**Hand-over after customer visit: air-cooled hydraulic oil cooler with mains fan**

The customer builds small hydraulic power packs for workshops. On long shifts the oil gets too hot. They want a compact cooler in the return line, bolted to the tank lid, with free air in front and behind. We expect to sell 6,000 a year. It is a middle-priced product: cost matters, but a leak or an early return costs more.

**Cooling and oil**
- Reject at least 0.8 kW at 10 L/min, with mineral oil 35 K above the air.
- Oil up to 70 °C, air from -10 to 35 °C, with some dust and oil mist.
- 16 bar steady working pressure, and a proof test at 1.5 times that. Their relief valve limits peaks.
- Two upward-facing female G 1/2 ports to ISO 228 with at least 12 mm of full thread, for hose fittings with bonded washers. Either port may be the inlet.

**Fitting in**
- At most 280 mm wide, 145 mm deep and 255 mm high, electrical plug included.
- At most 2.8 kg dry, as the lid is thin.
- Held by M6 bolts from below. They will drill the lid to our pattern.

**Electrical and safety**
- 230 V, 50 Hz. Their three-core cable, 6 to 8 mm thick, ends in a detachable plug to EN 175301-803 form A.
- Exposed metal must be earthed.
- A jammed fan must do no harm before someone notices it.
- No opening in front of the fan wider than 8 mm.

**Service and looks**
- The fan must come off with the oil hoses still connected.
- Our name must show on the front once the cooler is installed.

## Design

**What the brief asks of the core**

The cooler must move 0.8 kW into air only 35 K colder than the oil. If the air warms by 20 K, that takes 800 / (1.15 × 1,005 × 20) = 0.035 m³/s, or 2.1 m³/min, through the fins. I rate the core at 20 bar and proof it at 30, a quarter above the brief, and allow for oil at up to 80 °C. Brazed aluminium sheet leaves the furnace soft, with a yield of about 40 MPa, and every stress in it is held against that.

**Decisions**

1. **Flat tubes in a stack, with no separate tanks.** Thirteen flat tubes, 5 mm high at 14.1 mm pitch, run between two columns of cups pressed into the tube plates.
   - A finned round tube of 10 mm bore in 13 passes of 190 mm wets only π × 10 × 190 × 13 = 0.08 m². The flat walls give 2 × 25.8 × 190 × 13 = 0.13 m² before the turbulators are counted.
   - A core with welded end tanks has about 32 × 178 mm of tank face at each end. At the 24 bar proof test that is 13.7 kN, which needs thick walls and long welds.
   - One pass between symmetrical columns lets either port be the inlet.

2. **Turbulators that also hold the tubes shut.** A bare 26 mm wall, 1 mm thick, would see about 1.6 × 26² / (2 × 1²) = 540 MPa at 16 bar. A corrugated strip of 0.5 mm sheet, brazed to both walls, ties them every half wave. Its legs carry 3 × 2.15 / 0.5 = 13 MPa at 30 bar. Rows offset by 0.9 mm also keep stirring the oil.

3. **Plates 1 mm thick, in 3003 sheet clad with 4343.** Hoop stress in the wider cup is about 2 × 14 / (1 × cos 38°) = 36 MPa at 20 bar; 0.8 mm sheet would pass 40. The cladding is the filler for every joint, so fins, turbulators, bosses and tabs can be bare.
   - Each lower cup's 16 mm collar enters the cup below and lines up the stack. Its 14 mm bore passes 10 L/min at 1.1 m/s.
   - A 2 mm end plate backs each outer tray. Together they see 0.75 × 2 × 14² / 3² = 33 MPa where they close a column.

4. **Fins that fill the gaps.** Each 9.1 mm gap holds three lengths of 0.15 mm corrugated foil. The legs alone give 12 gaps × 48 waves × 2 legs × 9 × 30 mm × 2 faces = 0.62 m². Lanced rows, offset by 0.9 mm, break up the air. True louvres might give about an eighth more heat, but they need other tools.

5. **A 172 × 150 × 51 mm fan that draws.** A 120 mm mains fan moves under 3 m³/min even in free air, too little margin over 2.1. This size should give about 5.4. Drawing through a shroud, whose face stands 19 mm off the core, lets air reach the corners too. The price is a motor in warmed air.
   - The motor is a bought 38 W external-rotor shaded-pole type. Its winding impedance limits the current when it is stalled.
   - We cast our own frame instead of buying a whole fan, because its hub takes our name disc, 57 mm across. The standard outline and 162 mm hole spacing are kept.

6. **A fan unit that leaves the pipes alone.** A brazed stack varies in height, so four fixed screws would fight it. The steel shroud hangs from two upper tabs by M4 screws. Two pegs below slide in grommets, which allows a core 2.5 mm short or 1.5 mm tall.

7. **Ports that take a spanner.** Hexagonal bosses, 30 mm across flats, have spigots brazed into the top plate and tray. They are tapped 19.4 mm deep: 14 mm of full thread plus room for the tap's chamfer. The sealing face is 29 mm across; 27 mm bar would leave only 26.6, under the 28 mm of ISO 1179. Holding the hexagon keeps the tightening torque out of the cups.

8. **Foot bolts outside the core's outline.** Two 1.5 mm channels carry M6 nuts on a 220 × 54 mm pattern. A tongue takes each rear nut out far enough for a long bolt to pass 1.5 mm behind the core.

9. **Mains kept dry and earthed.** The plug's base sits on the shroud over a foam gasket. The earth blade is 2 mm longer, so it makes first, and it is wired to a stud on the shroud and a screw in the fan frame. The fan leads lie in a channel in one wide strut.

10. **A wire guard.** Ten rings of 1.8 mm wire sit on two L-shaped spokes held by the fan's long screws. The widest gap between rings is 5.8 mm. Nine rings would leave 6.7 mm, and behind slots that wide ISO 13857 asks for 20 mm to the blades, which is more than we have. Up to 6 mm it asks for 10.

**How the pieces are made at 6,000 a year**

- Tube plates (72,000 of each main kind): blanked, drawn in stages and pierced. This asks for sloping walls, round corners and flat lands.
- Fins and turbulators: lanced and folded from strip, exactly as high as their gaps.
- End plates, tabs and feet: stamped; the feet are also bent.
- Bosses and foot nuts: turned from 6063 bar, which stays solid at brazing heat.
- Shroud: punched and folded from 1.2 mm DC01, with nuts, pegs and screws projection-welded on, then powder-coated.
- Fan frame: die-cast in A380 with drafted walls; the motor seat is machined.
- Impeller and connector base: moulded in flame-retardant, glass-filled PBT and PA6.
- Guard: bent wire, resistance-welded and plated.
- Name disc: cut from 0.5 mm white polycarbonate sheet, with our name screen-printed on it.
- Bought: motor, plug, grommets, cable clips, terminals and fasteners.

**Order of assembly**

1. Put a turbulator in each lower plate, close it with an upper plate and clinch the skirt.
2. Stack tubes and fins on the bottom plate; add the top plate, bosses, tabs, feet and foot nuts.
3. Clamp and braze in one heat at about 600 °C. Leak-test, proof-test, mask and paint.
4. Fit motor and impeller to the frame. Pass the leads through the shroud, solder them to the blades' tails, and only then screw the connector base down over them.
5. Put fan and guard on the long screws, tighten the nuts to 0.8 N·m, and connect the earth leads.
6. Lower the pegs into their grommets, swing the shroud's top under the upper tabs and screw it on. Add the plug and test insulation and running.

**Check against the brief**

- Heat, 0.8 kW: to be tested; the estimate is about 1 kW.
- Oil to 70 °C, air -10 to 35 °C, dust and mist: to be tested, above all the motor in warmed air.
- 16 bar working, 24 bar proof: not yet met, as the turbulators' ends are too weak for repeated starts at 16 bar. Both pressures are still to be tested. Cup stress at 16 bar is about 28 MPa, but 43 at 24 bar and 53 at 30, past the yield of 40. Proof at 30 bar is expected to leave a set of about 0.07 mm a tube. Before release, either a fuller stress calculation must show that the cups bear this, or their plates must be thicker.
- Ports: thread met, G 1/2 facing up with 14 mm of full thread; either may be the inlet. The sealing face is 29 mm across; the bonded washer's seal on it is to be tested.
- Size: met, 253 × 129 × 228 mm with plug.
- Mass: met, 2.5 kg.
- M6 bolts from below: met for fit, with four M6 nuts on a 220 × 54 mm pattern. The torque that their soft 6063 threads can bear has still to be worked out and given to the customer.
- Supply and plug: met, with a 230 V, 50 Hz motor and a form A plug. Cable: not shown for the whole 6 to 8 mm, as the gland seal's bore is 8 mm; the plug's maker must confirm its grip on 6 mm, or we need another seal.
- Earthing: to be tested. Shroud and fan frame have earth leads; guard and core rely on their screws. The model still has paint under the washers on the core's upper tabs, which would insulate it: the tabs must be masked there. The name disc is plastic, as a glued metal one would have no earth connection of its own.
- Jammed fan: to be tested; the motor is impedance-protected.
- Guard openings: met, 5.8 mm at most.
- Fan off with hoses connected: met, two screws and the plug.
- Name on the front: printed on the 57 mm hub disc. How well it reads through the guard's wires is to be tested.
- Middle price: not costed; pieces and tools must be priced for 6,000 a year before we release the cooler.

**Trade-offs, and what must still change**

- The pressure rating is static. The turbulators' ends are expected to stand repeated pulses only up to about 10 bar. Each start can be such a pulse, up to 16 bar, so the ends must be strengthened and pulse-tested to that; thicker strip would cost some oil flow, so its thickness and the shape of its ends have still to be worked out.
- The long screws span the fan's flanges without a sleeve, hence the low torque.
- The blades start about 15 mm behind the guard, so it needs a test-finger check.
- The feet are thin channels: hoses must be tightened with a second spanner on the boss.

The model that follows still has the turbulators with the weak ends. They must be changed, and pass their pulse test, before we release the cooler. It also shows the name disc without its print.

design.py (build123d, millimetres) builds the pieces and their assembly, and ends with product, the parts list, where each made piece names the folder of its shop programs. Its other words: bodies: what moves as one, the first standing still; joins: how the copies of a body hold; joints: a tree, each at 0 in the pose drawn; cables: drawn only; order: each copy with the way it comes from, and how far; show: about six seconds of the product at work; stands: false if it is held, hung or bolted down; mounted: what a wall, door or bench holds; yearly: how many are made in a year; spec: the ratings, loads, sizes and flows of such a product; turn: leaves its place by turning. Part 1 of 2:

FILE: design.py
"""Air-cooled hydraulic oil cooler: brazed stacked-plate core, shroud, 230 V axial fan, wire guard and plug."""
from math import acos, cos, degrees, hypot, radians, sin, sqrt, tan

from build123d import *


def polar(r, angle):
    return r * cos(radians(angle)), r * sin(radians(angle))


CLAD = "aluminium 3003 brazing sheet"  # 4343 on both faces is the filler of every joint in the core
BARE = "aluminium 3003-H14"  # brazed by the cladding that it lies on; both leave the furnace soft (yield 40 MPa)
BAR = "aluminium 6063-T6"  # stays solid at brazing heat, and leaves the furnace as T1 (yield 90 MPa)
WIRE = "cold-heading steel C10C"
M3_CLEAR, M4_CLEAR = 3.4, 4.5

# Core: 13 flat tubes in one pass between two columns of cups
PORT_PITCH, CORE_DEPTH = 220, 32
TUBES, TUBE_PITCH, TUBE_H = 13, 14.1, 5
PLATE_T = 1  # thick enough for the soft cups to bear the proof test at 30 bar
RIM_R, NECK_D, CUP_R, UPPER_CUP_H = 1.5, 22, 1.5, 5
FLARE, CLINCH = 10, 12  # degrees: the lower plate is seated in the upper's flared skirt, which is then clinched onto its sloping wall
COLLAR_D, COLLAR_H, COLLAR_HOLE = 16, 2, 16.2  # each lower cup's collar enters the cup below, and lines up the stack
FIN_T, FIN_WAVE, FIN_CREST, FIN_R = 0.15, 3.9, 1.85, 0.3
FIN_WAVES, FIN_PLACES = 16, (-62.5, 0, 62.5)  # three lengths in each gap, as eight draws fold sixteen waves
FIN_ROW, FIN_ROWS, FIN_SHIFT = 6, 5, 0.45  # rows that are lanced and offset break up the air in place of louvres
TURB_WAVE, TURB_WAVES, TURB_NOTCH_D = 4.3, 6, 29  # an offset strip in each tube, notched at the cups
TURB_T = 0.5  # its ends tie the plates together where the cups open into the tube
TURB_ROW, TURB_ROWS, TURB_SHIFT, TURB_CREST, TURB_R = 12.5, 16, 0.45, 2, 0.55
END_W, END_T = 33, 2
SKIRT_H, FIN_H, TURB_H = TUBE_H - PLATE_T, TUBE_PITCH - TUBE_H, TUBE_H - 2 * PLATE_T
NESTED_DEPTH = CORE_DEPTH - 2 * (PLATE_T + (TUBE_H - 2 * RIM_R) * sin(radians(CLINCH))) / cos(radians(CLINCH))
LOWER_CUP_H, COLLAR_BORE = FIN_H - UPPER_CUP_H, COLLAR_D - 2 * PLATE_T
CORE_H = (TUBES - 1) * TUBE_PITCH + TUBE_H + 2 * END_T
PORTS = [(-PORT_PITCH / 2, 0), (PORT_PITCH / 2, 0)]
FIN_SECTION = (FIN_WAVE, FIN_WAVES, FIN_H, FIN_T, FIN_CREST, FIN_R, FIN_SHIFT)
TURB_SECTION = (TURB_WAVE, TURB_WAVES, TURB_H, TURB_T, TURB_CREST, TURB_R, TURB_SHIFT)

# Ports, feet and tabs
BOSS_AF, BOSS_H, BOSS_FACE_D, BOSS_CORNERS_D = 30, 20, 29, 33  # ISO 1179 asks for a sealing face of 28
PORT_D, PORT_LEAD, PORT_CORE, PORT_MOUTH_D = 20.955, 1.814, 19.15, 21.4  # G 1/2 to ISO 228, sealed on the top face
PORT_THREAD_L = 14 + 3 * PORT_LEAD  # 14 of full thread to ISO 1179, and the tap's chamfer below it
SPIGOT_D, SPIGOT_L, SPIGOT_LEAD, SPIGOT_HOLE = 23, 3, 0.3, 23.2
BOSS_CHAMFER = (BOSS_CORNERS_D - BOSS_FACE_D) / 2 * tan(radians(30))
FOOT_W, FOOT_H, FOOT_T, FOOT_FRONT = 22, 7.5, 1.5, -43
FOOT_BACK, TONGUE_END, TONGUE_R = 16, 28.5, 3.5  # a tongue carries the rear nut out from under the core
NUT_D, NUT_CHAMFER, NUT_SPIGOT, NUT_HOLE = 15, 0.5, 9, 9.2
NUT_THREAD, NUT_MOUTH_D, NUTS = 6, 6.6, [(0, -33), (0, 21)]  # for M6 bolts from below, which pass clear of the core
TAB_X, TAB_W, TAB_T, TAB_SCREW_AT = 71, 20, 2, 10  # two tabs on the core and two under it
TAB_HOLE = 6  # wide enough for the scatter of a brazed core
TAB_NOSE, TAB_TAIL, TAB_ARC = 9.5, 33.5, 5
TACK_D, TACKS = 2.5, [(-5.5, 24), (5.5, 24)]  # holes for the tacks that hold a tab in the furnace
NUT_H = FOOT_H - FOOT_T

# Shroud, fan and guard: x right, y up and z forward from the middle of the shroud's face
SHROUD_W, SHROUD_DEPTH, SHROUD_T, SHROUD_R = 184, 19.5, 1.2, 1.2
SHROUD_GAP = 0.5  # it stands off the core and hangs on the upper tabs
PEG_D, PEG_L, PEG_AT, PEG_ROOM = 4, 8, 14, 3.5  # two pegs slide in grommets in the lower tabs, so the core may braze 2.5 short or 1.5 tall
CORNER_GAP, RELIEF = 0.2, 3  # the corners are folded shut but not filled with weld
BUSH_AT, BUSH_HOLE = (-79, -63), 6.5
OPENING_D, WELD_NUT_HOLE, WELD_PIN_HOLE, STUD_AT = 146, 6, 4.2, (-45, 74)
CLIP_CIRCLE, CLIP_TURNS = 158, (140, 200)  # two clips keep the leads out of the opening
FAN_D, FAN_FLATS, FAN_DEPTH, FAN_HOLES = 172, 150, 51, 162  # the standard 172 x 150 x 51 frame, holes 162 apart
BARREL_D, THROAT_D, MOUTH_D, FLARE_H = 151, 144, 162, 9
FLANGE_EDGE, FLANGE_ROOT = 3.5, 5
BORE_DRAFT, DRAFT, ROOT_R = 1.5, 3.5, 0.6
LUG_L, LUG_W, EARTH_AT, EARTH_THREAD = 12, 14, (46, 67), 4
PAD_D, PAD_H, PADS = 8, 5.6, [(35, 70.5), (55, 59)]
HUB_D, COVER_D, COVER_T = 80, 57, 0.5
HUB_SCREWS, HUB_SINK_D, HUB_SINK = [polar(34, 108), polar(-34, 108)], 6.6, 1.2
HUB_WALL, HUB_PLATE, SEAT_D, SEAT_STOCK, REGISTER_D = 2, 3, 75, 0.5, 20  # the motor's seat
STRUT_W, STRUT_OFFSET, STRUT_TURN = 4, 37, 60
RIB_W, RIB_GAP, RIB_R = 1.5, 3.8, 73.5
LEAD_STRUT_W, LEAD_OFFSET = 11, 34.5
LEAD_HOLE, LEAD_BOSS_D = 7, 10  # the leads leave through a boss behind the front flange
CHANNEL_W, CHANNEL_H, CHANNEL_FROM, CHANNEL_TO = 5.2, 4.5, 14, 70
NIB_D, NIBS = 1.6, [(1, 38), (-1, 49), (1, 60)]  # side and place of the nibs that pinch the leads
WINDOW_AT, WINDOW_L, WINDOW_W = (4, 34), 13, 6
INSULATOR_H, INSULATOR_PLAY = 2.8, 0.4  # the motor's white insulator fills the window
MOTOR_FLANGE_D, MOTOR_FLANGE_T, STATOR_D, SHAFT_D = 74, 5, 56, 6
ROTOR_D, ROTOR_L, ROTOR_END, ROTOR_Z = 68, 32, 6, 9
ROTOR_BOSS_D, ROTOR_SCREWS = 16, [polar(20, turn) for turn in (0, 120, 240)]
IMPELLER_D, BLADE_TURN = 141, 143
IMPELLER_HUB_D, IMPELLER_H, IMPELLER_END, BLADES = 73, 34, 2.5, 5
BLADE = [(0, 2, 1.2), (-14, 7.5, 2.5), (-28, 14.5, 2.8), (-42, 23, 2.3), (-55, 32, 1.3)]  # angle, height, thickness
WIRE_D, RING_D = 1.8, [*range(16, 137, 15), 150]  # gaps under 6; the last ring lies lower, so it is set closer
SPOKE_TIP, SPOKE_R, WIRE_BEND_R = 77.5, 7, 2
CRANK_AT, CRANK_L, CRANK_H = 73.5, 4, 3
EYE_R, EYE_WRAP, SPACER_T = 3.1, 275, 2  # under the washer, on a spacer
THROAT_Z, SEAT_Z, SPOKE_Z = FAN_DEPTH - FLARE_H, FAN_DEPTH - HUB_PLATE, FAN_DEPTH + SPACER_T + WIRE_D / 2
FAN_SCREWS = [(-FAN_HOLES / 2, 0), (FAN_HOLES / 2, 0)]  # they span the flanges, so 0.8 N m at most
STRUTS = [(STRUT_TURN, LEAD_STRUT_W, LEAD_OFFSET), *[(STRUT_TURN + turn, STRUT_W, STRUT_OFFSET) for turn in (90, 180, 270)]]
CHANNEL = Rot(0, 0, STRUT_TURN) * Pos(LEAD_OFFSET, 0)  # y runs outward along the wide strut
LEAD_EXIT = (CHANNEL * Pos(0, CHANNEL_TO, THROAT_Z)).position

# Connector to EN 175301-803 form A: 28 square, contacts 6 x 0.8 at 18, M3 centre screw
BASE_W, BASE_H, BASE_AT, BASE_RIM_W, BASE_RIM_H = 28, 12.5, 15, 29, 2.4
GASKET_W, GASKET_T, GASKET_SEAT, GASKET_GRIP = 26, 2, 1.4, 0.8  # the rim stands on the shroud, and the walls squeeze the foam by 30 %
BASE_WALL, BASE_RIB, BASE_TOP, BASE_BOSS_D, BASE_PILOT = 2, 1.5, 2.2, 5.6, 2.4
INSERT_D, INSERT_DEPTH = 4, 5
BASE_SCREWS, WIRE_HOLE_AT = [(-7.5, -7), (7.5, -7)], (0, -4)
CONTACT_PITCH, CONTACT_W, CONTACT_T = 18, 6, 0.8
CONTACT_H, EARTH_CONTACT_H = 11, 13  # the earth makes first and breaks last
TAIL_W, TAIL_L, WAIST_L, CONTACT_HOLE = 4, 8, 1.8, 1.5
PLUG_W, PLUG_H, PLUG_WALL, PLUG_SEAT, PLUG_BLOCK_H = 27, 29, 1.6, 25.2, 14
PLUG_GASKET_T, SQUEEZE = 1.5, 0.25
SPOUT_D, SPOUT_L, SPOUT_Z, GLAND_D, GLAND_X = 17, 15.5, 20, 13.6, 16.5
ROOF_EDGE = SHROUD_DEPTH - BASE_AT  # gasket and sealed room end with the shroud; behind it the base stands clear of the core
CONTACTS = [Rot(0, 0, turn) * Pos(0, CONTACT_PITCH / 2) for turn in (90, -90, 180)]  # live, neutral, earth
CONTACT_HEIGHTS = [CONTACT_H, CONTACT_H, EARTH_CONTACT_H]
CONTACT_HOLES = [(0, -1.2), (0, 2 - TAIL_L)]  # one keys it in the base and one takes the lead

# Bought parts
WASHER_T, LOCK_T, M3_WASHER_T, FAN_SCREW_L, LEAD_D, BUSH_D, BUSH_HEAD = 1, 0.9, 0.8, 65, 2.2, 9, 1.5
STUD_FLANGE_T, STUD_L, TERMINAL_T, TERMINAL_L, WELD_NUT_H, WELD_NUT_PILOT, CLIP_T = 0.8, 8, 0.8, 12, 3.5, 0.65, 0.8
WELD_HEAD_D, WELD_HEAD_T, GROMMET_LIP = 8, 1.2, 1

TOP_Z, SHROUD_H = FOOT_H + CORE_H, CORE_H - PEG_ROOM
FAN_Z, FACE_Y = TOP_Z - SHROUD_H / 2, -END_W / 2 - SHROUD_GAP - SHROUD_DEPTH
GASKET_HOLES = [(WIRE_HOLE_AT, BUSH_D - GASKET_GRIP), *[(at, BASE_BOSS_D - GASKET_GRIP) for at in BASE_SCREWS]]
TUBE_Z = [FOOT_H + END_T + k * TUBE_PITCH for k in range(TUBES)]
UP, DOWN, OUT = (Align.CENTER, Align.CENTER, Align.MIN), (Align.CENTER, Align.CENTER, Align.MAX), (Align.CENTER, Align.MIN)

# The shroud's holes: x, y and diameter in its face; x, depth and diameter in its flanges
FACE_HOLES = [(0, 0, OPENING_D), (*BUSH_AT, BUSH_HOLE), (*EARTH_AT, M4_CLEAR), *[(*at, WELD_PIN_HOLE) for at in FAN_SCREWS]]
FLOOR_HOLES = [(x, PEG_AT, WELD_PIN_HOLE) for x in (-TAB_X, TAB_X)]
ROOF_HOLES = [(x, TAB_SCREW_AT, WELD_NUT_HOLE) for x in (-TAB_X, TAB_X)]
ROOF_HOLES += [(x, BASE_AT + y, d) for (x, y), d in zip((WIRE_HOLE_AT, *BASE_SCREWS), (BUSH_HOLE, M3_CLEAR, M3_CLEAR))]


def tray_form(width, slope, cup_h=0, collar=False):
    """The outside of a tube plate: a long tray whose skirt slopes out or in, with a cup at each end that rises straight from the rim."""
    with BuildPart() as form:
        with BuildSketch():
            SlotCenterToCenter(PORT_PITCH, width - 2 * RIM_R * (1 - tan(radians(45 - slope / 2))))
        extrude(amount=-SKIRT_H)
        draft(form.faces().sort_by(Axis.Z)[1:-1], Plane.XY, slope)
        fillet(form.edges().group_by(Axis.Z)[-1], RIM_R)
        with Locations(*PORTS), Locations((0, 0, cup_h)):
            if cup_h:
                Cone((width - RIM_R) / 2, NECK_D / 2, cup_h + PLATE_T / 2, align=DOWN)
                fillet(form.edges(Select.LAST), CUP_R)
            if collar:
                Cylinder(COLLAR_D / 2, COLLAR_H, align=UP)
    return form.part


def tray(form, hole=0, nested=False):
    """A plate of that form. A nested one has its edge rolled over, so that it bears in the corner of the plate above."""
    with BuildPart() as plate:
        add(form)
        offset(amount=-PLATE_T, openings=plate.faces().sort_by(Axis.Z)[0])
        if nested:
            fillet(plate.faces().sort_by(Axis.Z)[0].outer_wire().edges(), RIM_R - PLATE_T)
        if hole:
            with Locations(*PORTS):
                Hole(hole / 2)
    return plate.part


def make_upper_plate():
    return tray(tray_form(CORE_DEPTH, -CLINCH, UPPER_CUP_H), COLLAR_HOLE)


def make_lower_plate():
    return tray(tray_form(NESTED_DEPTH, CLINCH, LOWER_CUP_H, collar=True), COLLAR_BORE, nested=True)


def make_top_tray():
    return tray(tray_form(CORE_DEPTH, -CLINCH), SPIGOT_HOLE)


def make_bottom_tray():
    return tray(tray_form(NESTED_DEPTH, CLINCH), nested=True)


def strip_row(row, wave, count, height, t, crest, bend_r, shift):
    """The section of one row of a corrugated strip, from trough to trough; every other row is shifted to the other side."""
    half = [(crest / 2, height - t / 2), (wave / 2 - crest / 2, t / 2), (wave / 2, t / 2)]
    with BuildSketch() as one:
        with BuildLine():
            FilletPolyline(*[(-x, y) for x, y in half[::-1]], *half, radius=bend_r)
        trace(line_width=t)
    with BuildSketch() as section:
        with Locations((shift * (-1) ** row, 0)), GridLocations(wave, 0, count + 2, 1):
            add(one.sketch)
        Rectangle(wave * count, 4 * height, mode=Mode.INTERSECT)
    return section.sketch


def row_planes(row_l, rows):
    return [Plane.YZ.offset((row - rows / 2) * row_l) for row in range(rows)]


def offset_strip(section, row_l, rows):
    with BuildPart() as strip:
        for row in (0, 1):
            with BuildSketch(*row_planes(row_l, rows)[row::2]):
                add(strip_row(row, *section))
        extrude(amount=row_l)
    return strip.part


def make_air_fin():
    return offset_strip(FIN_SECTION, FIN_ROW, FIN_ROWS)


def make_turbulator():
    with BuildPart() as strip:
        add(offset_strip(TURB_SECTION, TURB_ROW, TURB_ROWS))
        with Locations(*PORTS):
            Hole(TURB_NOTCH_D / 2, 2 * TURB_H)
    return strip.part


def make_bottom_plate():
    with BuildPart() as plate:
        with BuildSketch():
            SlotCenterToCenter(PORT_PITCH, END_W)
        extrude(amount=END_T)
    return plate.part


def make_top_plate():
    with BuildPart() as plate:
        add(make_bottom_plate())
        with Locations(*PORTS):
            Hole(SPIGOT_HOLE / 2)
    return plate.part


def make_port_boss():
    face, corners = BOSS_FACE_D / 2, BOSS_CORNERS_D / 2
    with BuildPart() as boss:
        with BuildSketch(Plane.XZ):
            Polygon((0, 0), (face, 0), (corners, BOSS_CHAMFER), (corners, BOSS_H - BOSS_CHAMFER), (face, BOSS_H), (0, BOSS_H), align=None)
        revolve(axis=Axis.Z)
        with BuildSketch():
            RegularPolygon(BOSS_AF / 2, 6, major_radius=False)
        extrude(amount=BOSS_H, mode=Mode.INTERSECT)
        Cylinder(SPIGOT_D / 2, SPIGOT_L, align=DOWN)
        chamfer(boss.edges().sort_by(Axis.Z)[0], SPIGOT_LEAD)
        with Locations((0, 0, BOSS_H)):
            CounterSinkHole(PORT_D / 2, PORT_MOUTH_D / 2, PORT_THREAD_L, 90)
        Hole(PORT_CORE / 2)
    return boss.part


def make_foot():
    with BuildPart() as foot:
        with BuildSketch(Plane.XZ.offset(-FOOT_BACK)):
            RectangleRounded(FOOT_W, 2 * FOOT_H, 2 * FOOT_T)
            RectangleRounded(FOOT_W - 2 * FOOT_T, 2 * NUT_H, FOOT_T, mode=Mode.SUBTRACT)
        extrude(amount=FOOT_BACK - FOOT_FRONT)
        split(bisect_by=Plane.XY)
        with BuildSketch(Plane.XY.offset(NUT_H)):
            RectangleRounded(NUT_D, TONGUE_END, TONGUE_R, align=OUT)
        extrude(amount=FOOT_T)
        with Locations(*NUTS):
            Hole(NUT_HOLE / 2)
    return foot.part


def make_foot_nut():
    with BuildPart() as nut:
        Cylinder(NUT_D / 2, NUT_H, align=UP)
        chamfer(nut.edges().filter_by(GeomType.CIRCLE), NUT_CHAMFER)
        Cylinder(NUT_SPIGOT / 2, FOOT_H, align=UP)
        with Locations(Plane.XY.reverse()):
            CounterSinkHole(NUT_THREAD / 2, NUT_MOUTH_D / 2, counter_sink_angle=90)
    return nut.part


def make_tab():
    half, shoulder = TAB_W / 2, TAB_ARC - TAB_NOSE
    with BuildPart() as tab:
        with BuildSketch() as outline:
            with BuildLine():
                Polyline((-half, shoulder), (-half, TAB_TAIL), (half, TAB_TAIL), (half, shoulder))
                ThreePointArc((half, shoulder), (0, -TAB_NOSE), (-half, shoulder))
            make_face()
            fillet(outline.vertices(), TAB_T / 2)
        extrude(amount=TAB_T)
        Hole(TAB_HOLE / 2)
        with Locations(*TACKS):
            Hole(TACK_D / 2)
    return tab.part


def make_shroud():
    with BuildPart() as shroud:
        Box(SHROUD_W, SHROUD_H, SHROUD_DEPTH, align=DOWN)
        fillet(shroud.edges().group_by(Axis.Z)[-1], SHROUD_R + SHROUD_T)
        with BuildPart(mode=Mode.SUBTRACT) as room:
            with Locations((0, 0, -SHROUD_T)):
                Box(SHROUD_W - 2 * SHROUD_T, SHROUD_H - 2 * SHROUD_T, SHROUD_DEPTH, align=DOWN)
            fillet(room.edges().group_by(Axis.Z)[-1], SHROUD_R)
        with GridLocations(SHROUD_W, SHROUD_H, 2, 2):
            Box(2 * RELIEF, 2 * RELIEF, RELIEF, align=DOWN, mode=Mode.SUBTRACT)
        with GridLocations(SHROUD_W, SHROUD_H - 2 * SHROUD_T - CORNER_GAP, 2, 2):
            Box(2 * RELIEF, CORNER_GAP, SHROUD_DEPTH, align=DOWN, mode=Mode.SUBTRACT)
        for x, y, d in FACE_HOLES:
            with Locations((x, y)):
                Hole(d / 2, SHROUD_T)
        for side, holes in ((1, ROOF_HOLES), (-1, FLOOR_HOLES)):
            for x, depth, d in holes:
                with Locations(Plane((x, side * SHROUD_H / 2, -depth), z_dir=(0, side, 0))):
                    Hole(d / 2, SHROUD_T)
    return shroud.part


def frame_outside():
    """The fan frame as a solid drum: rear flange, barrel and flared front, with flats above and below."""
    rim, barrel, front = FAN_D / 2, BARREL_D / 2, FAN_DEPTH - FLANGE_EDGE
    with BuildPart() as drum:
        with BuildSketch(Plane.XZ) as profile:
            Polygon((0, 0), (rim, 0), (rim, FLANGE_EDGE), (barrel, FLANGE_ROOT), (barrel, THROAT_Z - 1),
                    (MOUTH_D / 2 + 1, front - 0.5), (rim, front), (rim, FAN_DEPTH), (0, FAN_DEPTH), align=None)
            fillet(profile.vertices().filter_by_position(Axis.X, barrel, rim - 1), 2)
        revolve(axis=Axis.Z)
        with BuildSketch():
            SlotCenterToCenter(FAN_HOLES, PAD_D + 1)
            for x, y in PADS:
                with GridLocations(2 * x, 0, 2, 1):
                    SlotCenterToCenter(2 * y, PAD_D, rotation=90)
        extrude(amount=PAD_H)
        with BuildSketch(Plane(LEAD_EXIT)), Locations((0, -LEAD_BOSS_D / 2)):
            SlotCenterToCenter(LEAD_BOSS_D, LEAD_BOSS_D, rotation=90)
        extrude(amount=FLARE_H)
        Box(FAN_D + 2, FAN_FLATS, FAN_DEPTH, align=UP, mode=Mode.INTERSECT)
    return drum.part


def on_flare(edge):
    """Whether an edge is the root of a strut, rib or lug on the 45 degree flare."""
    x, y, z = edge @ 0.5
    return edge.geom_type != GeomType.CIRCLE and 0.1 < abs(y) < THROAT_D / 2 and abs(hypot(x, y) - THROAT_D / 2 - z + THROAT_Z) < 0.01


def frame_outlet():
    """The air's way out: the flare, less the hub, the struts with their ribs, and the screw lugs."""
    with BuildPart() as outlet:
        with BuildSketch(Plane.XY.offset(THROAT_Z)):
            Rectangle(FAN_D, THROAT_D + 0.5)
        extrude(amount=FLARE_H, taper=-DRAFT)
        with Locations((0, 0, THROAT_Z)):
            Cone(THROAT_D / 2, MOUTH_D / 2, FLARE_H, align=UP, mode=Mode.INTERSECT)
        with BuildSketch(Plane.XY.offset(FAN_DEPTH)) as spider:
            Circle(HUB_D / 2)
            for turn, width, at in STRUTS:
                with Locations(Rot(0, 0, turn) * Pos(at, 0)):
                    Rectangle(width, FAN_D / 2, align=OUT)
            fillet(spider.vertices().filter_by(lambda v: Vector(v).length < HUB_D and abs(v.Y) > 0.01), 1.5)
            for turn, width, at in STRUTS:
                for x in (at - width / 2 - RIB_GAP, at + width / 2 + RIB_GAP):
                    with Locations(Rot(0, 0, turn) * Pos(x, sqrt(RIB_R**2 - x**2))):
                        Rectangle(RIB_W, FAN_D / 8, align=OUT)
            with Locations(*FAN_SCREWS):
                RectangleRounded(LUG_L, LUG_W, 2)
        extrude(amount=-FLARE_H, taper=-DRAFT, mode=Mode.SUBTRACT)
        fillet(outlet.edges().filter_by(on_flare), ROOT_R)
    return outlet.part

def frame_casting():
    front = Plane.XY.offset(FAN_DEPTH)
    with BuildPart() as frame:
        add(frame_outside())
        add(frame_outlet(), mode=Mode.SUBTRACT)
        Cone(THROAT_D / 2 + THROAT_Z * tan(radians(BORE_DRAFT)), THROAT_D / 2, THROAT_Z, align=UP, mode=Mode.SUBTRACT)
        with BuildSketch(Plane.XY.offset(THROAT_Z)):
            Circle(HUB_D / 2 - HUB_WALL + 0.3)
        extrude(amount=SEAT_Z - SEAT_STOCK - THROAT_Z, taper=DRAFT, mode=Mode.SUBTRACT)
        fillet(frame.edges(Select.LAST).sort_by(Axis.Z)[-1], 1)
        with BuildPart(mode=Mode.SUBTRACT) as channel:
            with BuildSketch(front), Locations(CHANNEL * Pos(0, (CHANNEL_FROM + CHANNEL_TO) / 2)):
                SlotCenterToCenter(CHANNEL_TO - CHANNEL_FROM, CHANNEL_W, rotation=90)
            extrude(amount=-CHANNEL_H, taper=DRAFT)
            fillet(channel.edges().group_by(Axis.Z)[0], 0.8)
        with Locations(*[CHANNEL * Pos(side * CHANNEL_W / 2, y, FAN_DEPTH) for side, y in NIBS]):
            Cone(NIB_D / 2 + 0.3, NIB_D / 2, CHANNEL_H + 0.5, align=DOWN)
        with BuildSketch(front):
            Circle(REGISTER_D / 2 - SEAT_STOCK)
            with Locations(WINDOW_AT):
                SlotOverall(WINDOW_L, WINDOW_W)
            with Locations((LEAD_EXIT.X, LEAD_EXIT.Y)):
                Circle(LEAD_HOLE / 2)
        extrude(amount=-FLARE_H - 1, taper=DRAFT, mode=Mode.SUBTRACT)
        with Locations(front):
            Hole(COVER_D / 2 + 0.2, COVER_T)
            with Locations(*FAN_SCREWS):
                Hole(M4_CLEAR / 2)
            with Locations(*HUB_SCREWS):
                CounterBoreHole(M3_CLEAR / 2, HUB_SINK_D / 2, HUB_SINK)
    return frame.part


def make_fan_frame():
    with BuildPart() as frame:
        add(frame_casting())
        Cylinder(SEAT_D / 2, SEAT_Z, align=UP, mode=Mode.SUBTRACT)
        Hole(REGISTER_D / 2)
        with Locations(EARTH_AT):
            Hole(EARTH_THREAD / 2, PAD_H)
    return frame.part


def vane(inner, outer, stations, ruled=False):
    """A solid through radial sections, each given by its angle and its lower and upper height."""
    with BuildPart() as body:
        for angle, low, high in stations:
            with BuildSketch(Plane.XZ.rotated((0, 0, angle))):
                Polygon((inner, low), (outer, low), (outer, high), (inner, high), align=None)
        loft(ruled=ruled)
    return body.part


def blade_shadow():
    """What lies in front of a blade's middle surface, with a ramp beyond each edge."""
    middle = [(8, IMPELLER_H), (2, BLADE[0][1]), *[(angle, z) for angle, z, _ in BLADE], (BLADE[-1][0] - 3, IMPELLER_H)]
    return vane(IMPELLER_HUB_D / 2 - 1, IMPELLER_D / 2 + 3, [(angle, z, IMPELLER_H + 1) for angle, z in middle], ruled=True)


def impeller_moulding():
    """It turns anticlockwise, seen from the guard, and draws the air through the core."""
    hub, lean = IMPELLER_HUB_D / 2, IMPELLER_H * tan(radians(1))
    with BuildPart() as impeller:
        with PolarLocations(0, BLADES):  # in front of each blade the hub's draft is reversed
            add(blade_shadow())
        Cone(hub + 2.2 * lean, hub + 1.2 * lean, IMPELLER_H, align=UP, mode=Mode.INTERSECT)
        Cone(hub, hub + lean, IMPELLER_H, align=UP)
        with PolarLocations(0, BLADES):
            add(vane(hub - 0.5, IMPELLER_D / 2, [(angle, z - t / 2, z + t / 2) for angle, z, t in BLADE]))
        with Locations((0, 0, IMPELLER_END)):
            Cone(ROTOR_D / 2 + 0.3, ROTOR_D / 2 + 0.3 + lean, IMPELLER_H, align=UP, mode=Mode.SUBTRACT)
        fillet(impeller.edges(Select.LAST).sort_by(Axis.Z)[0], 1)
        with Locations(*ROTOR_SCREWS):
            Hole(M3_CLEAR / 2)
    return impeller.part


def make_impeller():
    with BuildPart() as impeller:
        add(impeller_moulding())
        Hole(ROTOR_BOSS_D / 2)
    return impeller.part


def make_hub_cover():
    return sleeve(0, (COVER_D, COVER_T))


def make_guard_ring(d):
    with BuildPart() as ring:
        Torus(d / 2, WIRE_D / 2)
    return ring.part


def spoke_path():
    """From the top of the guard in to the middle, out to the left, and round the eye."""
    neck = FAN_HOLES / 2 - sqrt((WIRE_BEND_R + EYE_R) ** 2 - WIRE_BEND_R**2)
    crank = [(CRANK_AT, 0), (CRANK_AT - CRANK_L, CRANK_H)]
    with BuildLine() as path:
        FilletPolyline((0, SPOKE_TIP, 0), *[(0, r, z) for r, z in crank], (0, 0, CRANK_H), *[(-r, 0, z) for r, z in crank[::-1]], (-neck, 0, 0),
                       radius=[WIRE_BEND_R, WIRE_BEND_R, SPOKE_R, WIRE_BEND_R, WIRE_BEND_R])
        turn = JernArc((-neck, 0), (-1, 0), WIRE_BEND_R, degrees(acos(WIRE_BEND_R / (WIRE_BEND_R + EYE_R))))
        JernArc(turn @ 1, turn % 1, EYE_R, -EYE_WRAP)
    return path.wire()


def make_guard_spoke():
    with BuildPart() as spoke:
        with BuildSketch(Plane.XZ.offset(-SPOKE_TIP)):
            Circle(WIRE_D / 2)
        sweep(path=spoke_path())
    return spoke.part


def contact_outline(height):
    side = [(TAIL_W / 2, -TAIL_L), (TAIL_W / 2, -WAIST_L), (CONTACT_W / 2, -WAIST_L), (CONTACT_W / 2, height - 1.5), (CONTACT_W / 2 - 1, height)]
    return side + [(-x, z) for x, z in side[::-1]]


def make_contact(height=CONTACT_H):
    """A flat blade: its top stands out of the base, its waist is moulded in, and its tail takes a lead."""
    with BuildPart() as contact:
        with BuildSketch(Plane.XZ) as outline:
            Polygon(*contact_outline(height), align=None)
            fillet(outline.vertices(), CONTACT_T / 2)
            with Locations(*CONTACT_HOLES):
                Circle(CONTACT_HOLE / 2, mode=Mode.SUBTRACT)
        extrude(amount=CONTACT_T / 2, both=True)
    return contact.part


def make_earth_contact():
    return make_contact(EARTH_CONTACT_H)


def base_outline(width, front, back, r):
    with BuildSketch() as outline, Locations((0, front)):
        RectangleRounded(width, back - front, r, align=OUT)
    return outline.sketch


def base_moulding():
    room, inside, seat = BASE_H - BASE_TOP, BASE_W - 2 * BASE_WALL, Plane.XY.offset(GASKET_SEAT)
    with BuildPart() as base:
        with BuildSketch():
            add(base_outline(BASE_RIM_W, -BASE_RIM_W / 2, ROOF_EDGE, 1))
            add(base_outline(GASKET_W + 0.2, -GASKET_W / 2 - 0.1, BASE_W, 1.5), mode=Mode.SUBTRACT)
        extrude(amount=GASKET_SEAT)
        with BuildSketch(seat):
            RectangleRounded(BASE_RIM_W, BASE_RIM_W, 1)
        extrude(amount=BASE_RIM_H - GASKET_SEAT)
        with BuildSketch(seat):
            RectangleRounded(BASE_W, BASE_W, 2)
        extrude(amount=BASE_H - GASKET_SEAT, taper=1)
        with BuildSketch(seat):  # a rib parts the sealed room from an empty one
            add(base_outline(inside, -inside / 2, ROOF_EDGE - BASE_RIB, 1))
            add(base_outline(inside, ROOF_EDGE, inside / 2, 1))
        extrude(amount=room - GASKET_SEAT, taper=1, mode=Mode.SUBTRACT)
        with Locations(*BASE_SCREWS):
            Cone(BASE_BOSS_D / 2, BASE_BOSS_D / 2 + 0.15, room, align=UP)
        fillet(base.edges().filter_by_position(Axis.Z, room - 0.01, room + 0.01).filter_by(Plane.XY), 0.5)
        with Locations((0, 0, BASE_H)):
            Cone(INSERT_D - 0.2, INSERT_D, INSERT_DEPTH + 1.5, align=DOWN)
            Hole(INSERT_D / 2, INSERT_DEPTH)
        with Locations(*BASE_SCREWS):
            Cone(BASE_PILOT / 2, BASE_PILOT / 2 - 0.1, room, align=UP, mode=Mode.SUBTRACT)
    return base.part


def base_contacts():
    return [Pos(0, 0, BASE_H) * at * make_contact(height) for at, height in zip(CONTACTS, CONTACT_HEIGHTS)]


def make_connector_base():
    contacts = base_contacts()
    with BuildPart() as base:
        add(base_moulding())
        add(contacts, mode=Mode.SUBTRACT)
    return base.part


def make_base_gasket():
    """It closes the base from below, lies wholly on the shroud, and hugs the two screw bosses and the grommet."""
    with BuildPart() as gasket:
        with BuildSketch():
            add(base_outline(GASKET_W, -GASKET_W / 2, ROOF_EDGE, 1.5))
        extrude(amount=GASKET_T)
        for at, d in GASKET_HOLES:
            with Locations(at):
                Hole(d / 2)
    return gasket.part


def make_motor_stator():
    with BuildPart() as stator:
        Cylinder(MOTOR_FLANGE_D / 2, MOTOR_FLANGE_T, align=DOWN)
        Cylinder(STATOR_D / 2, SEAT_Z - ROTOR_Z - ROTOR_END - 1, align=DOWN)
        Cylinder(REGISTER_D / 2 - 0.01, 2, align=UP)
        with Locations(*HUB_SCREWS):
            Hole(1.5)
        with Locations((0, 0, -MOTOR_FLANGE_T)):
            Cylinder(SHAFT_D / 2 + 0.03, SEAT_Z, align=DOWN, mode=Mode.SUBTRACT)
    return stator.part


def make_motor_insulator():
    """The motor's two leads are moulded into it: their joints lie inside the stator, and only insulated wire comes out."""
    with BuildPart() as insulator:
        with BuildSketch(), Locations(WINDOW_AT):
            SlotOverall(WINDOW_L - 2 * INSULATOR_PLAY, WINDOW_W - 2 * INSULATOR_PLAY)
        extrude(amount=INSULATOR_H)
        fillet(insulator.edges().group_by(Axis.Z)[-1], 0.3)
    return insulator.part


def make_motor_rotor():
    with BuildPart() as rotor:
        Cylinder(ROTOR_D / 2, ROTOR_L, align=UP)
        Cylinder(ROTOR_BOSS_D / 2 - 0.01, IMPELLER_END, align=DOWN)
        chamfer(rotor.edges().filter_by(GeomType.CIRCLE).group_by(SortBy.RADIUS)[-1], 1)
        with Locations((0, 0, ROTOR_END)):
            Cylinder(STATOR_D / 2 + 0.3, ROTOR_L, align=UP, mode=Mode.SUBTRACT)
        Cylinder(SHAFT_D / 2, ROTOR_L, align=UP)
        with Locations(*ROTOR_SCREWS):
            Hole(1.5)
    return rotor.part


def make_plug_gasket():
    with BuildPart() as gasket:
        with BuildSketch():
            RectangleRounded(PLUG_W + 2.5, PLUG_W + 2.5, 2.5)
        extrude(amount=PLUG_GASKET_T + 2.2)
        with BuildSketch(Plane.XY.offset(PLUG_GASKET_T)):
            RectangleRounded(PLUG_W, PLUG_W, 2)
        extrude(amount=3, mode=Mode.SUBTRACT)
        with Locations(*CONTACTS):
            Box(CONTACT_W + 0.5, CONTACT_T + 0.5, CONTACT_H, mode=Mode.SUBTRACT)
        Hole(M3_CLEAR / 2)
    return gasket.part


def make_plug_housing():
    spout, reach = Plane.YZ.shift_origin((0, 0, SPOUT_Z)), PLUG_W / 2 + SPOUT_L
    with BuildPart() as housing:
        with BuildSketch():
            RectangleRounded(PLUG_W, PLUG_W, 2)
        extrude(amount=PLUG_H)
        fillet(housing.edges().group_by(Axis.Z)[-1], 1.5)
        with Locations(*[(0, 0, 6.5 + 2.8 * k) for k in range(6)]):  # grip ribs
            Box(PLUG_W - 5, PLUG_W + 0.8, 1.2)
        with Locations(spout):
            Cylinder(SPOUT_D / 2 - 0.6, reach, align=UP)
            with Locations(*[(0, 0, GLAND_X + 1 + 1.4 * k) for k in range(8)]):
                Cone(SPOUT_D / 2, SPOUT_D / 2 - 0.7, 1, align=UP)
        with Locations(spout.offset(reach)):
            CounterBoreHole(4.5, GLAND_D / 2, reach - GLAND_X, reach)
        Box(PLUG_W - 2 * PLUG_WALL, PLUG_W - 2 * PLUG_WALL, PLUG_H - PLUG_WALL, align=UP, mode=Mode.SUBTRACT)
        with Locations((0, 0, PLUG_H)):
            Cylinder(4.5, PLUG_H - PLUG_SEAT + PLUG_WALL, align=DOWN)
            CounterBoreHole(M3_CLEAR / 2, 3.2, PLUG_H - PLUG_SEAT)
    return housing.part


def make_plug_terminal():
    """A socket that grips a contact, with the clamp for one core of the supply cable above it."""
    with BuildPart() as terminal:
        Box(CONTACT_W + 1, 4, PLUG_BLOCK_H + 3, align=UP)
        Box(CONTACT_W, CONTACT_T, EARTH_CONTACT_H - 1, align=UP, mode=Mode.SUBTRACT)
        with Locations(Plane.XZ.shift_origin((0, 0, PLUG_BLOCK_H + 0.5))):
            Hole(1.25)
    return terminal.part


def make_plug_insert():
    with BuildPart() as insert:
        Box(PLUG_W - 2 * PLUG_WALL, PLUG_W - 2 * PLUG_WALL, PLUG_BLOCK_H, align=UP)
        Cylinder(3, PLUG_SEAT - PLUG_WALL, align=UP)
        Hole(M3_CLEAR / 2)
        with Locations(*CONTACTS):
            Box(CONTACT_W + 0.5, CONTACT_T + 0.5, 2, mode=Mode.SUBTRACT)
            with Locations((0, 0, 1)):
                Box(CONTACT_W + 1, 4, PLUG_BLOCK_H, align=UP, mode=Mode.SUBTRACT)
    return insert.part


def make_ring_terminal():
    with BuildPart() as terminal:
        Cylinder(4, TERMINAL_T, align=UP)
        with Locations((TERMINAL_L / 2, 0)):
            Box(TERMINAL_L, 3.5, TERMINAL_T, align=UP)
        with Locations((TERMINAL_L - 2.5, 0)):
            Box(5, 3.5, 3, align=UP)
        Hole(2.15)
    return terminal.part


def make_lead_clip():
    """A foot that is welded down, with its tongue curled tight round two leads."""
    with BuildPart() as clip:
        with BuildSketch(Plane.XZ):
            Rectangle(10, CLIP_T, align=Align.MIN)
            with Locations((0, CLIP_T + LEAD_D)):
                Circle(LEAD_D + CLIP_T)
                Circle(LEAD_D, mode=Mode.SUBTRACT)
        extrude(amount=3, both=True)
    return clip.part


def m4_nut(across_flats, height, pilot=0):
    with BuildPart() as nut:
        with BuildSketch():
            RegularPolygon(across_flats / 2, 6, major_radius=False)
        extrude(amount=height - pilot)
        Cylinder(WELD_NUT_HOLE / 2 - 0.05, height, align=UP)
        Hole(2)
    return nut.part


def pan_screw(d, length, head_d, head_h):
    with BuildPart() as screw:
        Cylinder(head_d / 2, head_h, align=UP)
        fillet(screw.edges().sort_by(Axis.Z)[-1], head_h / 2)
        Cylinder(d / 2, length, align=DOWN)
        with Locations((0, 0, head_h)), PolarLocations(0, 2, angular_range=180):
            Box(d, d / 4, head_h, mode=Mode.SUBTRACT)
    return screw.part


def sleeve(bore, *steps, z=0):
    """A disc, washer, bush or stud: the diameter and length of each step, from z up."""
    with BuildPart() as part:
        for d, length in steps:
            with Locations((0, 0, z)):
                Cylinder(d / 2, length, align=UP)
            z += length
        if bore:
            Hole(bore / 2)
    return part.part


def weld_pin(d, length):
    """A flat head that is welded to the inside of the shroud, and a shank that passes out through it."""
    with BuildPart() as pin:
        Cylinder(WELD_HEAD_D / 2, WELD_HEAD_T, align=UP)
        Cylinder(d / 2, length, align=DOWN)
        chamfer(pin.edges().sort_by(Axis.Z)[0], d / 8)
    return pin.part


FLIP = Rot(180, 0, 0)
FAN = Pos(0, FACE_Y, FAN_Z) * Rot(90, 0, 0)
ROTOR = FAN * Pos(0, 0, ROTOR_Z - IMPELLER_END) * Rot(0, 0, BLADE_TURN)
EYES = [FAN * Pos(*at, SPOKE_Z + WIRE_D / 2) for at in FAN_SCREWS]
*FAN_HEADS, STUD, EARTH = [FAN * Pos(*at, -SHROUD_T) * FLIP for at in (*FAN_SCREWS, STUD_AT, EARTH_AT)]
CLIPS = [FAN * Rot(0, 0, turn) * Pos(CLIP_CIRCLE / 2, 0, -SHROUD_T) * FLIP for turn in CLIP_TURNS]
TABS = [Pos(x, FACE_Y + TAB_SCREW_AT, TOP_Z) for x in (-TAB_X, TAB_X)]
LOWER_TABS = [Pos(x, FACE_Y + PEG_AT, FOOT_H - TAB_T) for x in (-TAB_X, TAB_X)]
WASHERS = [at * Pos(0, 0, TAB_T) for at in TABS] + [EARTH * Pos(0, 0, TERMINAL_T), *EYES]  # each carries a lock washer
LOCKS = [at * Pos(0, 0, WASHER_T) for at in WASHERS] + [STUD * Pos(0, 0, STUD_FLANGE_T + TERMINAL_T)]
M3_WASHERS = [ROTOR * Pos(at) * FLIP for at in ROTOR_SCREWS]
M3_LOCKS = [at * Pos(0, 0, M3_WASHER_T) for at in M3_WASHERS] + [FAN * Pos(*at, FAN_DEPTH - HUB_SINK) for at in HUB_SCREWS]
ROOF = Pos(0, FACE_Y + BASE_AT, TOP_Z)
BASE_FACE = ROOF * Pos(0, 0, BASE_H)
PLUG = BASE_FACE * Pos(0, 0, PLUG_GASKET_T - SQUEEZE)
GLAND = PLUG * Pos(GLAND_X, 0, SPOUT_Z) * Rot(0, 90, 0)

if __name__ == "__main__":
    upper_plate, lower_plate, turbulator, air_fin = make_upper_plate(), make_lower_plate(), make_turbulator(), make_air_fin()
    port_boss, foot, foot_nut, tab = make_port_boss(), make_foot(), make_foot_nut(), make_tab()
    spoke, contact, plug_terminal, ring_terminal = make_guard_spoke(), make_contact(), make_plug_terminal(), make_ring_terminal()
    rings = [FAN * Pos(0, 0, SPOKE_Z - WIRE_D + CRANK_H * (d < RING_D[-1])) * make_guard_ring(d) for d in RING_D]
    washer, lock_washer, spacer = sleeve(4.3, (12, WASHER_T)), sleeve(4.1, (7.6, LOCK_T)), sleeve(4.3, (7, SPACER_T))
    nut, weld_nut = m4_nut(7, 3.2), m4_nut(9, WELD_NUT_H, WELD_NUT_PILOT)
    bush = sleeve(4.8, (BUSH_D, BUSH_HEAD), (BUSH_HOLE, SHROUD_T), (BUSH_D, BUSH_HEAD))
    grommet = sleeve(PEG_D, (BUSH_D, GROMMET_LIP), (TAB_HOLE, TAB_T), (BUSH_D, GROMMET_LIP), z=-GROMMET_LIP)
    assembly = Compound(children=[
        Pos(0, 0, FOOT_H) * make_bottom_plate(),  # Bottom plate-1
        Pos(0, 0, TUBE_Z[0]) * FLIP * make_bottom_tray(),  # Bottom tray-1
        *[Pos(0, 0, z + PLATE_T) * turbulator for z in TUBE_Z],  # Turbulator
        *[Pos(0, 0, z + TUBE_H) * upper_plate for z in TUBE_Z[:-1]],  # Upper plate
        *[Pos(x, 0, z + TUBE_H) * Rot(0, 0, 90) * air_fin for z in TUBE_Z[:-1] for x in FIN_PLACES],  # Air fin
        *[Pos(0, 0, z) * FLIP * lower_plate for z in TUBE_Z[1:]],  # Lower plate
        Pos(0, 0, TOP_Z - END_T) * make_top_tray(),  # Top tray-1
        Pos(0, 0, TOP_Z - END_T) * make_top_plate(),  # Top plate-1
        *[Pos(x, y, TOP_Z) * port_boss for x, y in PORTS],  # Port boss
        *[Pos(at) * foot for at in PORTS],  # Foot
        *[Pos(x, y) * foot_nut for x, _ in PORTS for _, y in NUTS],  # Foot nut
        *[at * tab for at in TABS + LOWER_TABS],  # Tab
        *[at * grommet for at in LOWER_TABS],  # Peg grommet
        FAN * make_shroud(),  # Shroud-1
        *[at * Pos(0, 0, WELD_NUT_PILOT - WELD_NUT_H - SHROUD_T) * weld_nut for at in TABS],  # Weld nut
        *[at * Pos(0, 0, TAB_T + PEG_ROOM + SHROUD_T) * weld_pin(PEG_D, PEG_L) for at in LOWER_TABS],  # Peg
        *[at * weld_pin(4, FAN_SCREW_L) for at in FAN_HEADS],  # Fan screw
        *[at * make_lead_clip() for at in CLIPS],  # Lead clip
        STUD * sleeve(0, (9, STUD_FLANGE_T), (4, STUD_L)),  # Earth stud-1
        *[at * ring_terminal for at in (STUD * Pos(0, 0, STUD_FLANGE_T), EARTH * Rot(0, 0, 210))],  # Ring terminal
        LOCKS[2] * Pos(0, 0, LOCK_T) * pan_screw(4, 8, 8, 3.1),  # Earth screw-1
        *[at * Pos(0, 0, BUSH_HEAD) * FLIP * bush for at in (FAN * Pos(BUSH_AT), ROOF * Pos(WIRE_HOLE_AT))],  # Lead bush
        FAN * make_fan_frame(),  # Fan frame-1
        FAN * Pos(LEAD_EXIT) * sleeve(5, (6, 5)),  # Lead sleeve-1
        FAN * Pos(0, 0, SEAT_Z) * make_motor_stator(),  # Motor stator-1
        FAN * Pos(0, 0, SEAT_Z) * make_motor_insulator(),  # Motor insulator-1
        ROTOR * Pos(0, 0, IMPELLER_END) * make_motor_rotor(),  # Motor rotor-1
        ROTOR * make_impeller(),  # Impeller-1

        *[at * sleeve(3.2, (9, M3_WASHER_T)) for at in M3_WASHERS],  # Small washer
        *[at * sleeve(3.1, (6.2, M3_WASHER_T)) for at in M3_LOCKS],  # Small lock washer
        *[at * Pos(0, 0, M3_WASHER_T) * pan_screw(3, 8, 5.6, 2.4) for at in M3_LOCKS[:3]],  # Impeller screw
        *[at * Pos(0, 0, M3_WASHER_T) * pan_screw(3, 8, 5.6, 2.4) for at in M3_LOCKS[3:]],  # Motor screw
        FAN * Pos(0, 0, FAN_DEPTH - COVER_T) * make_hub_cover(),  # Hub cover-1
        *[FAN * Pos(0, 0, SPOKE_Z) * Rot(0, 0, turn) * spoke for turn in (0, 180)],  # Guard spoke
        rings[0],  # Guard ring 16-1
        rings[1],  # Guard ring 31-1
        rings[2],  # Guard ring 46-1
        rings[3],  # Guard ring 61-1
        rings[4],  # Guard ring 76-1
        rings[5],  # Guard ring 91-1
        rings[6],  # Guard ring 106-1
        rings[7],  # Guard ring 121-1
        rings[8],  # Guard ring 136-1
        rings[9],  # Guard ring 150-1
        *[FAN * Pos(*at, FAN_DEPTH) * spacer for at in FAN_SCREWS],  # Spacer
        *[at * washer for at in WASHERS],  # Washer
        *[at * lock_washer for at in LOCKS],  # Lock washer
        *[at * Pos(0, 0, LOCK_T) * nut for at in LOCKS[3:]],  # Nut
        *[at * Pos(0, 0, LOCK_T) * pan_screw(4, 10, 8, 3.1) for at in LOCKS[:2]],  # Tab screw
        ROOF * make_base_gasket(),  # Base gasket-1
        ROOF * make_connector_base(),  # Connector base-1
        *[BASE_FACE * at * contact for at in CONTACTS[:2]],  # Contact
        BASE_FACE * CONTACTS[2] * make_earth_contact(),  # Earth contact-1
        BASE_FACE * sleeve(3, (INSERT_D, 4), z=-4),  # Thread insert-1
        *[ROOF * Pos(*at, -SHROUD_T) * FLIP * pan_screw(2.9, 9.5, 5.5, 2.4) for at in BASE_SCREWS],  # Base screw
        BASE_FACE * make_plug_gasket(),  # Plug gasket-1
        PLUG * make_plug_housing(),  # Plug housing-1
        PLUG * make_plug_insert(),  # Plug insert-1
        *[PLUG * at * Pos(0, 0, 1) * plug_terminal for at in CONTACTS],  # Plug terminal
        GLAND * sleeve(8, (GLAND_D, 5)),  # Gland seal-1
        GLAND * sleeve(9, (GLAND_D, 8), z=4.2),  # Gland screw-1
        PLUG * Pos(0, 0, PLUG_SEAT) * pan_screw(3, 30, 5.6, 2.4),  # Plug screw-1
    ])


def made(name, material, finish, **more):
    return {name: {"folder": name.lower().replace(" ", "_"), "material": material, "finish": finish, **more}}


def bought(name, material="steel", finish="zinc steel", **more):
    return {"bought": name, "material": material, "finish": finish, **more}


def threads(d, pitch, start, end, places=((0, 0),), male=False):
    return [{"male": male, "d": d, "pitch": pitch, "from": [*at, start], "to": [*at, end]} for at in places]


def copies(name, *numbers):
    return [f"{name}-{k}" for k in numbers]


def put(names, way, travel=30):
    return {"put": names if isinstance(names, list) else [names], "from": way, "travel": travel}


def lead(finish, *points):
    """A double-insulated lead through places and directions that are given from the middle of the shroud's face."""
    return {"d": LEAD_D, "finish": finish, "through": [["frame", [x, FACE_Y - z, FAN_Z + y], [u, -w, v]] for (x, y, z), (u, v, w) in points]}


def from_contact(k, x, z):
    """From the tail of a contact down through the bush in the shroud's top."""
    tail, depth = CONTACTS[k].position, z - BASE_AT - WIRE_HOLE_AT[1]
    return [((tail.X, SHROUD_H / 2 + BASE_H + CONTACT_HOLES[1][1], -BASE_AT - tail.Y), (-tail.X, -10, tail.Y)),
            ((x, SHROUD_H / 2 + BUSH_HEAD, depth), (0, -1, 0)), ((x, SHROUD_H / 2 - 4, depth), (0, -1, 0))]


def fan_lead(k):
    """On round the opening in the clips, out through the shroud's face, up round the barrel and along the wide strut to the motor."""
    e, (x, y), inward = (k - 0.5) * LEAD_D, BUSH_AT, (*polar(1, STRUT_TURN - 90), 0)
    around = lambda d, angle, z, way: ((*polar(d / 2, angle), z), (*polar(way, angle + 90), 0))
    along = lambda s, z: (CHANNEL * Pos(-e, s, z)).position
    clipped = -SHROUD_T - CLIP_T - LEAD_D
    inside = [(105, -12), (CLIP_TURNS[0], clipped), (178, -9), (CLIP_TURNS[1], clipped)]
    return lead("black plastic", *from_contact(k, e, 0.6), *[around(CLIP_CIRCLE - 2 * e, angle, z, 1) for angle, z in inside],
                ((x - e, y + 10, -11), (0, -1, 0)), ((x - e, y, -4), (0, 0, 1)), ((x - e, y, 3), (0, 0, 1)), ((x + 2 - e, y + 12, 15), (0, 1, 0.2)),
                around(BARREL_D + 3, 180, 30 + e, -1), around(BARREL_D + 3, 140, 35 + e, -1),
                (along(CHANNEL_TO, THROAT_Z - 1), (0, 0, 1)), (along(CHANNEL_TO, SEAT_Z - 1), (0, 0, 1)),
                (along(CHANNEL_TO - 4, SEAT_Z + 1.5), inward), (along(CHANNEL_FROM + 8, SEAT_Z + 1.5), inward),
                ((WINDOW_AT[0] + 1 - e, WINDOW_AT[1] + 1, SEAT_Z + 1.5), (0.5, -1, 0)))


STUD_CRIMP, EARTH_CRIMP = (STUD_AT[0] + TERMINAL_L, STUD_AT[1], -3.5), (*(a + b for a, b in zip(EARTH_AT, polar(TERMINAL_L, 150))), -2.7)
EARTH_LEADS = [lead("green plastic", *from_contact(2, 0, -1.3), (STUD_CRIMP, (-1, 0, 0))),  # green and yellow, inside the shroud
               lead("green plastic", (STUD_CRIMP, (1, 0, 0)), ((0, OPENING_D / 2 + 5, -3), (1, 0, 0)), (EARTH_CRIMP, (*polar(1, -30), 0)))]
# The motor turns anticlockwise, seen from its flange, and is fused at the supply
MOTOR = "external-rotor shaded-pole motor 230 V 50 Hz 38 W 2600 rpm, impedance protected, with moulded-in flying leads"
PLUG_UNIT = "EN 175301-803 form A plug 250 V 10 A, 2 poles and earth, Pg 9 gland"
BLACK, STAINLESS = "black paint", ("stainless steel 304", "stainless steel")
ABOVE, BELOW, FRONT, BACK = [0, 0, 1], [0, 0, -1], [0, -1, 0], [0, 1, 0]
LOWERS = ["Bottom tray-1", *copies("Lower plate", *range(1, TUBES))]
UPPERS = [*copies("Upper plate", *range(1, TUBES)), "Top tray-1"]
RINGS, SPOKES = [f"Guard ring {d}-1" for d in RING_D], copies("Guard spoke", 1, 2)
MOULDED_IN = [*copies("Contact", 1, 2), "Earth contact-1"]
IMPELLER_FIXING = ["Small washer", "Small lock washer", "Impeller screw"]
ON_TOP, UNDER = copies("Port boss", 1, 2) + copies("Tab", 1, 2), copies("Foot", 1, 2) + copies("Tab", 3, 4)
ON_FACE = ["Earth stud-1", *copies("Lead clip", 1, 2), *copies("Fan screw", 1, 2)]
SWING = {"at": [0, FACE_Y + SHROUD_DEPTH - PEG_D, FOOT_H], "axis": [1, 0, 0], "angle": 8}  # the pegs go in first, then the roof swings under the upper tabs

stack, brazes = [], [(f"Foot nut-{k}", f"Foot-{(k + 1) // 2}") for k in (1, 2, 3, 4)]
brazes += [(name, "Top plate-1") for name in ON_TOP + UPPERS[-1:]] + [(name, "Bottom plate-1") for name in UNDER + LOWERS[:1]]
for k, (lower, upper) in enumerate(zip(LOWERS, UPPERS), 1):
    stack += [{"group": f"tube {k}", "steps": [{"put": [lower]}, put(f"Turbulator-{k}", ABOVE, 15), put(upper, ABOVE, 15)]}, put(f"@tube {k}", ABOVE, 15)]
    brazes += [(lower, upper), (lower, f"Turbulator-{k}"), (upper, f"Turbulator-{k}")]
    if k < TUBES:
        fins = copies("Air fin", 3 * k - 2, 3 * k - 1, 3 * k)
        stack += [put(fin, ABOVE, 15) for fin in fins]
        brazes += [(upper, LOWERS[k]), *[(plate, fin) for plate in (upper, LOWERS[k]) for fin in fins]]

product = {
    "name": "Air-cooled hydraulic oil cooler with 230 V fan",
    "yearly": 6000,
    "pieces": {
        **made("Upper plate", CLAD, BLACK, set=True), **made("Top tray", CLAD, BLACK, set=True),
        **made("Lower plate", CLAD, BLACK), **made("Bottom tray", CLAD, BLACK),
        **made("Turbulator", BARE, "aluminium"), **made("Air fin", BARE, BLACK), **made("Top plate", CLAD, BLACK), **made("Bottom plate", CLAD, BLACK),
        **made("Port boss", BAR, BLACK, inside="aluminium"),  # its sealing face is bare too
        **made("Foot", CLAD, BLACK), **made("Foot nut", BAR, BLACK), **made("Tab", BARE, BLACK),
        **made("Shroud", "steel DC01", BLACK), **made("Fan frame", "aluminium A380", BLACK), **made("Impeller", "PBT-GF30 V0", "black plastic"),
        **made("Hub cover", "PC", "white plastic"), **made("Guard spoke", WIRE, "chrome"),
        **{name: piece for d in RING_D for name, piece in made(f"Guard ring {d}", WIRE, "chrome").items()},
        **made("Connector base", "PA6-GF30 V0", "black plastic"), **made("Contact", "brass C260", "tin"), **made("Earth contact", "brass C260", "tin"),
        **made("Base gasket", "foam", "black rubber"),  # closed-cell nitrile foam
        "Motor stator": bought(MOTOR, finish="aluminium", grams=330, threads=threads(3, 0.5, 0, -MOTOR_FLANGE_T, HUB_SCREWS)),
        "Motor insulator": bought(MOTOR, "PA6-GF30 V0", "white plastic"),
        "Motor rotor": bought(MOTOR, grams=210, threads=threads(3, 0.5, 0, ROTOR_END, ROTOR_SCREWS)),
        "Plug housing": bought(PLUG_UNIT, "PC", "clear"),
        "Plug insert": bought(PLUG_UNIT, "PA6-GF30 V0", "dark grey plastic"),
        "Plug terminal": bought(PLUG_UNIT, "brass", "brass"),
        "Gland seal": bought(PLUG_UNIT, "silicone", "clear"),
        "Gland screw": bought(PLUG_UNIT, "PC", "clear"),
        "Plug gasket": bought("profile gasket for EN 175301-803 form A", "rubber NBR", "black rubber"),
        "Lead bush": bought("open grommet for a 6.5 hole", "rubber NBR", "black rubber"),
        "Peg grommet": bought("open grommet, bore 4, for a 6 hole in 2 sheet", "rubber NBR", "black rubber"),
        "Lead sleeve": bought("sleeving 5 x 0.5, cut 5 long", "silicone", "black rubber"),
        "Lead clip": bought("weld-on cable clip for 4 to 5 mm", finish=BLACK),  # coated with the shroud
        "Weld nut": bought("hexagon weld nut DIN 929 M4", finish="steel", threads=threads(4, 0.7, 0, WELD_NUT_H)),
        "Peg": bought("projection weld pin 4 x 8", *STAINLESS),
        "Earth stud": bought("flanged earthing weld stud M4x8", *STAINLESS, threads=threads(4, 0.7, STUD_FLANGE_T, STUD_FLANGE_T + STUD_L, male=True)),
        "Ring terminal": bought("serrated crimp ring terminal M4", "brass", "tin"),
        "Fan screw": bought("projection weld screw M4x65", *STAINLESS, threads=threads(4, 0.7, 0, -FAN_SCREW_L, male=True)),
        "Washer": bought("large washer ISO 7093 M4"),
        "Lock washer": bought("spring lock washer DIN 127 M4", "spring steel"),
        "Small washer": bought("large washer ISO 7093 M3"),
        "Small lock washer": bought("spring lock washer DIN 127 M3", "spring steel"),
        "Spacer": bought("spacer 4.3 x 7 x 2"),
        "Nut": {"bought": "ISO4032 M4"},
